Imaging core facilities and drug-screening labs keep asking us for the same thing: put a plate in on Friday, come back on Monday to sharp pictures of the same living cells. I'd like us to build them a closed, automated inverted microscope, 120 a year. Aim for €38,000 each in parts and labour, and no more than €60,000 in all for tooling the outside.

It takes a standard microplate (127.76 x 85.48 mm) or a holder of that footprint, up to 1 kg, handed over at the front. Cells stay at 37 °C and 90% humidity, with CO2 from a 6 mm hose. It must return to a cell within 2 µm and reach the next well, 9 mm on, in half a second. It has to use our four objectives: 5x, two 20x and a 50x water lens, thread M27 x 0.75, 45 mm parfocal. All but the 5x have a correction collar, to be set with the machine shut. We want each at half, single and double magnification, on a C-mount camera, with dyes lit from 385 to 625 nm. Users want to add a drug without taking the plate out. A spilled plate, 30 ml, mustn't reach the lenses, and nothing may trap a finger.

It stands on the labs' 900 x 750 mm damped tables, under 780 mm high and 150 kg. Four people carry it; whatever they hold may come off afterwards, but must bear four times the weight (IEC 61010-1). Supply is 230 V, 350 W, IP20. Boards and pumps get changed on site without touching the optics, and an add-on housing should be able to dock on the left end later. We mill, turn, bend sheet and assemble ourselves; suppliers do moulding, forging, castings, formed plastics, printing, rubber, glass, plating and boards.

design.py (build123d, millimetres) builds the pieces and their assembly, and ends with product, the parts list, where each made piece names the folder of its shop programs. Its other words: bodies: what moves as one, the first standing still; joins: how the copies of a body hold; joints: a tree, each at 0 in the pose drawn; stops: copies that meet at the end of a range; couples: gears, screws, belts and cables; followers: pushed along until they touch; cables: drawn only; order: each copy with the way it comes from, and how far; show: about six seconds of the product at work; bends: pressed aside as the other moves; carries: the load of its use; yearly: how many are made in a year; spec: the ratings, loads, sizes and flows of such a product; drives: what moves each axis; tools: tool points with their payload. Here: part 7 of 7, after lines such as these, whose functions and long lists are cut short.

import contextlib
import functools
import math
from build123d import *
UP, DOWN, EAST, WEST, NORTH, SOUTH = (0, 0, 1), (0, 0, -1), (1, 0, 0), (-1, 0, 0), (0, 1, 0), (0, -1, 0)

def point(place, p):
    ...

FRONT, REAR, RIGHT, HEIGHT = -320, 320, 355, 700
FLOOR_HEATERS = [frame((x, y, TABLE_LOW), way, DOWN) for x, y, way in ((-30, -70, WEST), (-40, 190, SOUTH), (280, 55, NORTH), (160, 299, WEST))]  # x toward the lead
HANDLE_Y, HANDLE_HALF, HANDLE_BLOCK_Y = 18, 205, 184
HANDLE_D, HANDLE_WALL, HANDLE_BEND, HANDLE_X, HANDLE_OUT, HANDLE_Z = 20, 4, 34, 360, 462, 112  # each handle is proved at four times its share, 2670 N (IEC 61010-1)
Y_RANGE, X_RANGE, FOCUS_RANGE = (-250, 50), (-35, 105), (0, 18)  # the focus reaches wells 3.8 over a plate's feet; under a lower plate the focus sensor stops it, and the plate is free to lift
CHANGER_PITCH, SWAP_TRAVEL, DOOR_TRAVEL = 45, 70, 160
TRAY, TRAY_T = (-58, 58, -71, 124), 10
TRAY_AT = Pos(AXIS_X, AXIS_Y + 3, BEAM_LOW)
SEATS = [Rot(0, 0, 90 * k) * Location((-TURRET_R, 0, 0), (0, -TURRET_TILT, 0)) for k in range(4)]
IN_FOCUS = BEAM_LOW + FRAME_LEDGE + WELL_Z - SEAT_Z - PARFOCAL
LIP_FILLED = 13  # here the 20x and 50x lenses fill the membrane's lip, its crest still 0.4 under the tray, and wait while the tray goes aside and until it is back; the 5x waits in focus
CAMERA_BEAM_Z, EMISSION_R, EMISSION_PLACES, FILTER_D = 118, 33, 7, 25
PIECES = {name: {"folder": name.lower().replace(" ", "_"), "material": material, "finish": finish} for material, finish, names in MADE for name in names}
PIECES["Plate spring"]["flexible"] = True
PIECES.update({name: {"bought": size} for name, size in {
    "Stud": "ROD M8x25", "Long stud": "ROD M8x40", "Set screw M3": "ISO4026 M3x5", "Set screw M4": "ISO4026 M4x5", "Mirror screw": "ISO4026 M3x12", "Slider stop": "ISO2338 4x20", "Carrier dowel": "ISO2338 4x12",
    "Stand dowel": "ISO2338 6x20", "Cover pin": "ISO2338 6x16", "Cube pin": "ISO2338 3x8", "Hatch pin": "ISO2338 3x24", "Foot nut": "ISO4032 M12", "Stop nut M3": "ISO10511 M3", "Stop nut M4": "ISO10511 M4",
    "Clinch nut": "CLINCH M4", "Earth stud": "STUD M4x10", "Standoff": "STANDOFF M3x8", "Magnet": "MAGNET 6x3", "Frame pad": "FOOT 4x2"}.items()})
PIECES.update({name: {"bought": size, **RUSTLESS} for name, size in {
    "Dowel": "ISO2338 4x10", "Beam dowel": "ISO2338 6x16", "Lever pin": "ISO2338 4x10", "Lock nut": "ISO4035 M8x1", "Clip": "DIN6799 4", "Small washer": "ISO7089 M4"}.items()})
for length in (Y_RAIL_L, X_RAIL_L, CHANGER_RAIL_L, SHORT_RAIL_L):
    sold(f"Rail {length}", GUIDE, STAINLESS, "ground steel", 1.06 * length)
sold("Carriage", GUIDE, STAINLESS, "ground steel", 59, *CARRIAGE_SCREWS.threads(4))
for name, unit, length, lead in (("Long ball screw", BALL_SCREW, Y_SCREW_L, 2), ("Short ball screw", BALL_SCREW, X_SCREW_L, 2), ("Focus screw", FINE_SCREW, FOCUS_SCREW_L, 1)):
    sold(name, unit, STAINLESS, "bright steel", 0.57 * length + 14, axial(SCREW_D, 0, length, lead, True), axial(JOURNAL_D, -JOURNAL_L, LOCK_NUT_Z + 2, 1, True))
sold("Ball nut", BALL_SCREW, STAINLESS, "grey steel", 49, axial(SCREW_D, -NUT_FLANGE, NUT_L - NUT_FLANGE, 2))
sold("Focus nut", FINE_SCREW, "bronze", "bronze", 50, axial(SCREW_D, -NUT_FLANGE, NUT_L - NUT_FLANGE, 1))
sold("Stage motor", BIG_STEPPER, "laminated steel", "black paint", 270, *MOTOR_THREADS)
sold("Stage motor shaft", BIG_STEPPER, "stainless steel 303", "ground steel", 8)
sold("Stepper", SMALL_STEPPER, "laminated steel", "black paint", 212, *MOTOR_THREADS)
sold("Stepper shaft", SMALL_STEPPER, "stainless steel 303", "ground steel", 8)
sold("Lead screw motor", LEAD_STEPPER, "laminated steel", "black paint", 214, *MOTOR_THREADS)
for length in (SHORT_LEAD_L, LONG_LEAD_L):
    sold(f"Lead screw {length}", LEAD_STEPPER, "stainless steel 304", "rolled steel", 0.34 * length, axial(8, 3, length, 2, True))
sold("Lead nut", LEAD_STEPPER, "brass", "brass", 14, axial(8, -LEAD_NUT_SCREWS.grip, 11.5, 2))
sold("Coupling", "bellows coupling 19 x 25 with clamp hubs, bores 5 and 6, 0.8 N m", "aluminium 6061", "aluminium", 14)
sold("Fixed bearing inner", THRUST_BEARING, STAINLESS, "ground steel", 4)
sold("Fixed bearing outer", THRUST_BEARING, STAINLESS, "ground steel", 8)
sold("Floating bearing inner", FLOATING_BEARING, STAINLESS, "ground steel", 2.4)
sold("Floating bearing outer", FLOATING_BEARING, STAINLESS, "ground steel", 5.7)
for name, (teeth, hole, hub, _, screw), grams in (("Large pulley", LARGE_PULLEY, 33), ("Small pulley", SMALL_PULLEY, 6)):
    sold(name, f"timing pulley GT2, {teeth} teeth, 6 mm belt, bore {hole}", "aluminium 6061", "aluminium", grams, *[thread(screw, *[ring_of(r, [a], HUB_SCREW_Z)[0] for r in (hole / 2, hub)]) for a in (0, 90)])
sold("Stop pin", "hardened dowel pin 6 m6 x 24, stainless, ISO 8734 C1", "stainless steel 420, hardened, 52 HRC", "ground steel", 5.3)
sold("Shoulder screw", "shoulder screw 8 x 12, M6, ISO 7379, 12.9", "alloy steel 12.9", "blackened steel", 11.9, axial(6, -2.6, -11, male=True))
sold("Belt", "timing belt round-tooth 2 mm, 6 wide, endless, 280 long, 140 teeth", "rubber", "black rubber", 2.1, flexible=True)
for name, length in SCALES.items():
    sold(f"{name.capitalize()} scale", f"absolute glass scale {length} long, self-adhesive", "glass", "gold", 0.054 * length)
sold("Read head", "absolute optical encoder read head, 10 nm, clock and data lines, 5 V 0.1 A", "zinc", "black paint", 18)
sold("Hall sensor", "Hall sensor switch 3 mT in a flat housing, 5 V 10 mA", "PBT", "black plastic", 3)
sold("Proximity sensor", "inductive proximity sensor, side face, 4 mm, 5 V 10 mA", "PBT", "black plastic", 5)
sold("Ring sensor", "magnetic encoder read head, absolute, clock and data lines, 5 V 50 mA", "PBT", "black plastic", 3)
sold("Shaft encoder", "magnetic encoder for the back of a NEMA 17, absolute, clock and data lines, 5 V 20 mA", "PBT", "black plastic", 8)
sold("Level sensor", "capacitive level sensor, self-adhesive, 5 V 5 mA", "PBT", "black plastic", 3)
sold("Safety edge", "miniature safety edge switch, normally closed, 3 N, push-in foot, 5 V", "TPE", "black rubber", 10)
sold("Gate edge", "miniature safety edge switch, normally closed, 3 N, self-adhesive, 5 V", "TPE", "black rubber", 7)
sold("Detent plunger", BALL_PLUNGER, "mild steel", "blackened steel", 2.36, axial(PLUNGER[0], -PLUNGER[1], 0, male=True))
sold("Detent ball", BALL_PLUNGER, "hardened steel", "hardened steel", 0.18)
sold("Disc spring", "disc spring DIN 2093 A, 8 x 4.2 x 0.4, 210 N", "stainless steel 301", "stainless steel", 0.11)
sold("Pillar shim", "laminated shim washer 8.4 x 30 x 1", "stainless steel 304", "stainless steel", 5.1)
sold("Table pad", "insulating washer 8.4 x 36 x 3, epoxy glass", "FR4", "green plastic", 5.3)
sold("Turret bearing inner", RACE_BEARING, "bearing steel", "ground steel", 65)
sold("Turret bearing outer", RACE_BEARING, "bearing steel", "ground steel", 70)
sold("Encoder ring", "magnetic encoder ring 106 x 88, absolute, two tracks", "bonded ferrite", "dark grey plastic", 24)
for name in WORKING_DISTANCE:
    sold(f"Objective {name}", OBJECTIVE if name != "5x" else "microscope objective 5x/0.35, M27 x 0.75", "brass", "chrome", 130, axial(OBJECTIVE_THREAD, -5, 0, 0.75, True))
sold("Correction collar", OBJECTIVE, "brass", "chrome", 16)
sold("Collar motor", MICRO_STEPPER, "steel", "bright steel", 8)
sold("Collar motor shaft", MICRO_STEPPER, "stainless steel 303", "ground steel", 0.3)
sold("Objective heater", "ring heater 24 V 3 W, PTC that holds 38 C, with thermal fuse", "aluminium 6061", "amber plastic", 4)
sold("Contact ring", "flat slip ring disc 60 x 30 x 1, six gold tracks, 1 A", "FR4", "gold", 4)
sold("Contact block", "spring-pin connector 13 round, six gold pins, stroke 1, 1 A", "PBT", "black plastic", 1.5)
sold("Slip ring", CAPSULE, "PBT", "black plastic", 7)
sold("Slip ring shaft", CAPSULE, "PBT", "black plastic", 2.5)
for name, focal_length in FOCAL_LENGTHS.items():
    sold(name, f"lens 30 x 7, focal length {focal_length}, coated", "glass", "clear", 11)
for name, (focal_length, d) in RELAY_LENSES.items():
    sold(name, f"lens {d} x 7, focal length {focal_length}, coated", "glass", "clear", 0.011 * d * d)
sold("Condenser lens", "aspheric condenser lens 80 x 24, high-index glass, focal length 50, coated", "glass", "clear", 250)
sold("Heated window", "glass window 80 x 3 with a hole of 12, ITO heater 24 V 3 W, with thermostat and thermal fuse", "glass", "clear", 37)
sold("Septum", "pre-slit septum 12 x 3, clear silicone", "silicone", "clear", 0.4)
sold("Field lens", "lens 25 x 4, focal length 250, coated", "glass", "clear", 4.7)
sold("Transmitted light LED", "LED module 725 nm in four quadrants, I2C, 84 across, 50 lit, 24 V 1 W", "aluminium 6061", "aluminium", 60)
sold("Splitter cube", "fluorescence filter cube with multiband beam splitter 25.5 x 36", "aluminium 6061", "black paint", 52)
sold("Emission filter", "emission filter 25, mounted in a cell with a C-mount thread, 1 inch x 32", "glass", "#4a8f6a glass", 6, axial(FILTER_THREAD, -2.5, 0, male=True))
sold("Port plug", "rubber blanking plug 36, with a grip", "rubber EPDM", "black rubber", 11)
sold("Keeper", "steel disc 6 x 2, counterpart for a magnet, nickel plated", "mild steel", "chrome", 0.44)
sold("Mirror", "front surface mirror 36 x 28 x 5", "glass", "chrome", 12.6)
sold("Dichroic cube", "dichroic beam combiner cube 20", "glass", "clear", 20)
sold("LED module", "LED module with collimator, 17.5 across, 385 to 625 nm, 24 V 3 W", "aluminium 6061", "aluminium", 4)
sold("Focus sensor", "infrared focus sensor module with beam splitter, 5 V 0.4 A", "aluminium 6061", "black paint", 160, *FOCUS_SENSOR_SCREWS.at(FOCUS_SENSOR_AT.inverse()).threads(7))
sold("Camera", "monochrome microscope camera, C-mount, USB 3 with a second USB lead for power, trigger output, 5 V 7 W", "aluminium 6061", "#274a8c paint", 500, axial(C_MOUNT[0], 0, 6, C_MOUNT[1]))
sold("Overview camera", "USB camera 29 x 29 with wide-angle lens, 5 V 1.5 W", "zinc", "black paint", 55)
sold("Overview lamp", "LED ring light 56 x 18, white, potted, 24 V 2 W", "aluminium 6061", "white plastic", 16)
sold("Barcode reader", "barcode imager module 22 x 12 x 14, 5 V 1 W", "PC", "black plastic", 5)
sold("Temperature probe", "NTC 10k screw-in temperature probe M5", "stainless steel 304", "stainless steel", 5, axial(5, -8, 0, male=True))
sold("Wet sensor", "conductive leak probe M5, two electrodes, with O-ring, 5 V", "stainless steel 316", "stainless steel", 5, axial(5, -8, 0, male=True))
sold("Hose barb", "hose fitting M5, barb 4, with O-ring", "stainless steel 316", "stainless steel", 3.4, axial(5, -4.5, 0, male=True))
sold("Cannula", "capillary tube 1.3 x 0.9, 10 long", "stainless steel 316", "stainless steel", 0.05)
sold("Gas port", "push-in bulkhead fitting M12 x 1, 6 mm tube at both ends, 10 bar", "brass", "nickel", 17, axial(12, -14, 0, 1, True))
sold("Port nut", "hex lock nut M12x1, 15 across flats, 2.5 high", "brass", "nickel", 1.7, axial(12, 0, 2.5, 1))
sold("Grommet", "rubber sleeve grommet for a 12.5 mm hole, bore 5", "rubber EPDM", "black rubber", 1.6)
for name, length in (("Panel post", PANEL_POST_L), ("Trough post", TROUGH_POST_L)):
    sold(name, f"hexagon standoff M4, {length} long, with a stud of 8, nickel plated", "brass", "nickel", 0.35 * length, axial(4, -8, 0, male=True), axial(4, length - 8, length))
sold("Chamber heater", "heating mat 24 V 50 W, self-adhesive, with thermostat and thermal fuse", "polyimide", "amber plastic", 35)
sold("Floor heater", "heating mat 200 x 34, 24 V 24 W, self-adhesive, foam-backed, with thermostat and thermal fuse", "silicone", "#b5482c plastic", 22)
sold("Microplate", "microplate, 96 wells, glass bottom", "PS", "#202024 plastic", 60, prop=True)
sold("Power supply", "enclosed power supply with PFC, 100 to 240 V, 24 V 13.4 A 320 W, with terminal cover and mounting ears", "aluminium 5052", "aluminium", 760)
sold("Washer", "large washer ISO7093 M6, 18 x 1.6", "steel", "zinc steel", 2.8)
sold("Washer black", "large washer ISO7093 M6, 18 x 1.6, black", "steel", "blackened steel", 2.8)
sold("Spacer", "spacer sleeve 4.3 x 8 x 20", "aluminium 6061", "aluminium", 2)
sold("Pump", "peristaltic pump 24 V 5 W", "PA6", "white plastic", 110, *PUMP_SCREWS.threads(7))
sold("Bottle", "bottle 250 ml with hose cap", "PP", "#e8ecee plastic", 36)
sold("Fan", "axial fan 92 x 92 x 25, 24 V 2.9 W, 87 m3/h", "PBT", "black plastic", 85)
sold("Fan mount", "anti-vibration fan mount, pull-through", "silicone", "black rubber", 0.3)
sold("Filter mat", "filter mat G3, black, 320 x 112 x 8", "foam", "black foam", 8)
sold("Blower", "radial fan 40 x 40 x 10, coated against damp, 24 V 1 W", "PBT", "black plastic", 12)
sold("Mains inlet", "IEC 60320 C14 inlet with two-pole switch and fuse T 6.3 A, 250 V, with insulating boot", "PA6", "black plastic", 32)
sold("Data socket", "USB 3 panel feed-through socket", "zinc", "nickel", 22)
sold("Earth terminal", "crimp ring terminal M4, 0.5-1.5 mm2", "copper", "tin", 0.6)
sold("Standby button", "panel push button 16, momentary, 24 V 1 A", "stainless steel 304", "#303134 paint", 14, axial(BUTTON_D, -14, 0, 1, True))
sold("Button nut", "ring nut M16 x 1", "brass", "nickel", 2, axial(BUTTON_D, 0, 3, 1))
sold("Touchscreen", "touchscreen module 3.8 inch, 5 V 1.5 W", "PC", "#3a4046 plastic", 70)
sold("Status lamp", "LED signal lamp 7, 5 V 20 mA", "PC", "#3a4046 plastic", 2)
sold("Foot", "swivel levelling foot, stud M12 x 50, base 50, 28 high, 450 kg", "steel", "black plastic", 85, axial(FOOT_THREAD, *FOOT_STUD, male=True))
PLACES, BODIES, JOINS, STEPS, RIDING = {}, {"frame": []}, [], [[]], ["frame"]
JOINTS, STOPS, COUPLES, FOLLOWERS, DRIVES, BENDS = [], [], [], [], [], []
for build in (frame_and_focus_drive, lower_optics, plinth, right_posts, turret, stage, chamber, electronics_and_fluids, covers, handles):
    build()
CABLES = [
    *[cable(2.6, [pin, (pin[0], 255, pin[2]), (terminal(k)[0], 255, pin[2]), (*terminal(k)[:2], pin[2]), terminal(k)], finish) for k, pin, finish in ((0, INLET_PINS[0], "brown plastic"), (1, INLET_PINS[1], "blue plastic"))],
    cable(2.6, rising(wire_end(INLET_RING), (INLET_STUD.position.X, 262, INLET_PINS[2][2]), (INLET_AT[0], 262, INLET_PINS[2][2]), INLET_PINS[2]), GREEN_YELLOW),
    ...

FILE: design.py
product = {
    "name": "Automated live-cell imaging microscope",
    "yearly": 120,
    "pieces": PIECES,
    "bodies": BODIES,
    "joins": JOINS,
    "joints": JOINTS,
    "stops": STOPS,
    "couples": COUPLES,
    "followers": FOLLOWERS,
    "bends": BENDS,
    "drives": DRIVES,
    "tools": [{"on": "Sample frame-1", "at": list(point(TRAY_AT, (0, 0, TRAY_T))), "payload_kg": 1}],
    "cables": CABLES,
    "order": STEPS[0],
    "show": [{"move": {"shutter": -DOOR_TRAVEL, "short axis": X_RANGE[1]}, "seconds": 0.8},
             {"move": {"long axis": Y_RANGE[0], "turret": 90}, "seconds": 1.3},
             {"move": {"long axis": 0, "turret": 0, "changer": CHANGER_PITCH, "splitter wheel": 144, "emission wheel": 360 / EMISSION_PLACES * 3}, "seconds": 1.3},
             {"move": {"focus": LIP_FILLED}, "seconds": 0.5},
             {"move": {"shutter": 0, "short axis": 0}, "seconds": 0.8},
             {"move": {"focus": IN_FOCUS, "correction 50x": 45}, "seconds": 0.6},
             {"move": {"long axis": -52.5, "short axis": -31.5}, "seconds": 0.6},
             {"move": {"swap": -SWAP_TRAVEL}, "seconds": 0.9},
             {"move": {"hatch": 90}, "seconds": 0.6}],
    "carries": [{"on": ["Sample frame-1"], "newtons": 10}],
    "spec": {"size": [None, None, HEIGHT], "grams": 136000, "volts": 230, "watts": 350, "ip": 20,
             "hot": {"Chamber heater-1": 50, "Heated window-1": 40, **{f"Floor heater-{k + 1}": 45 for k in range(len(FLOOR_HEATERS))}, **{f"Objective heater-{k + 1}": 38 for k in range(len(SEATS))}},
             "loads": [{"on": "Handle tube-1", "newtons": 700, "way": list(UP), "at": [HANDLE_OUT, HANDLE_Y, HANDLE_Z]}]},
}
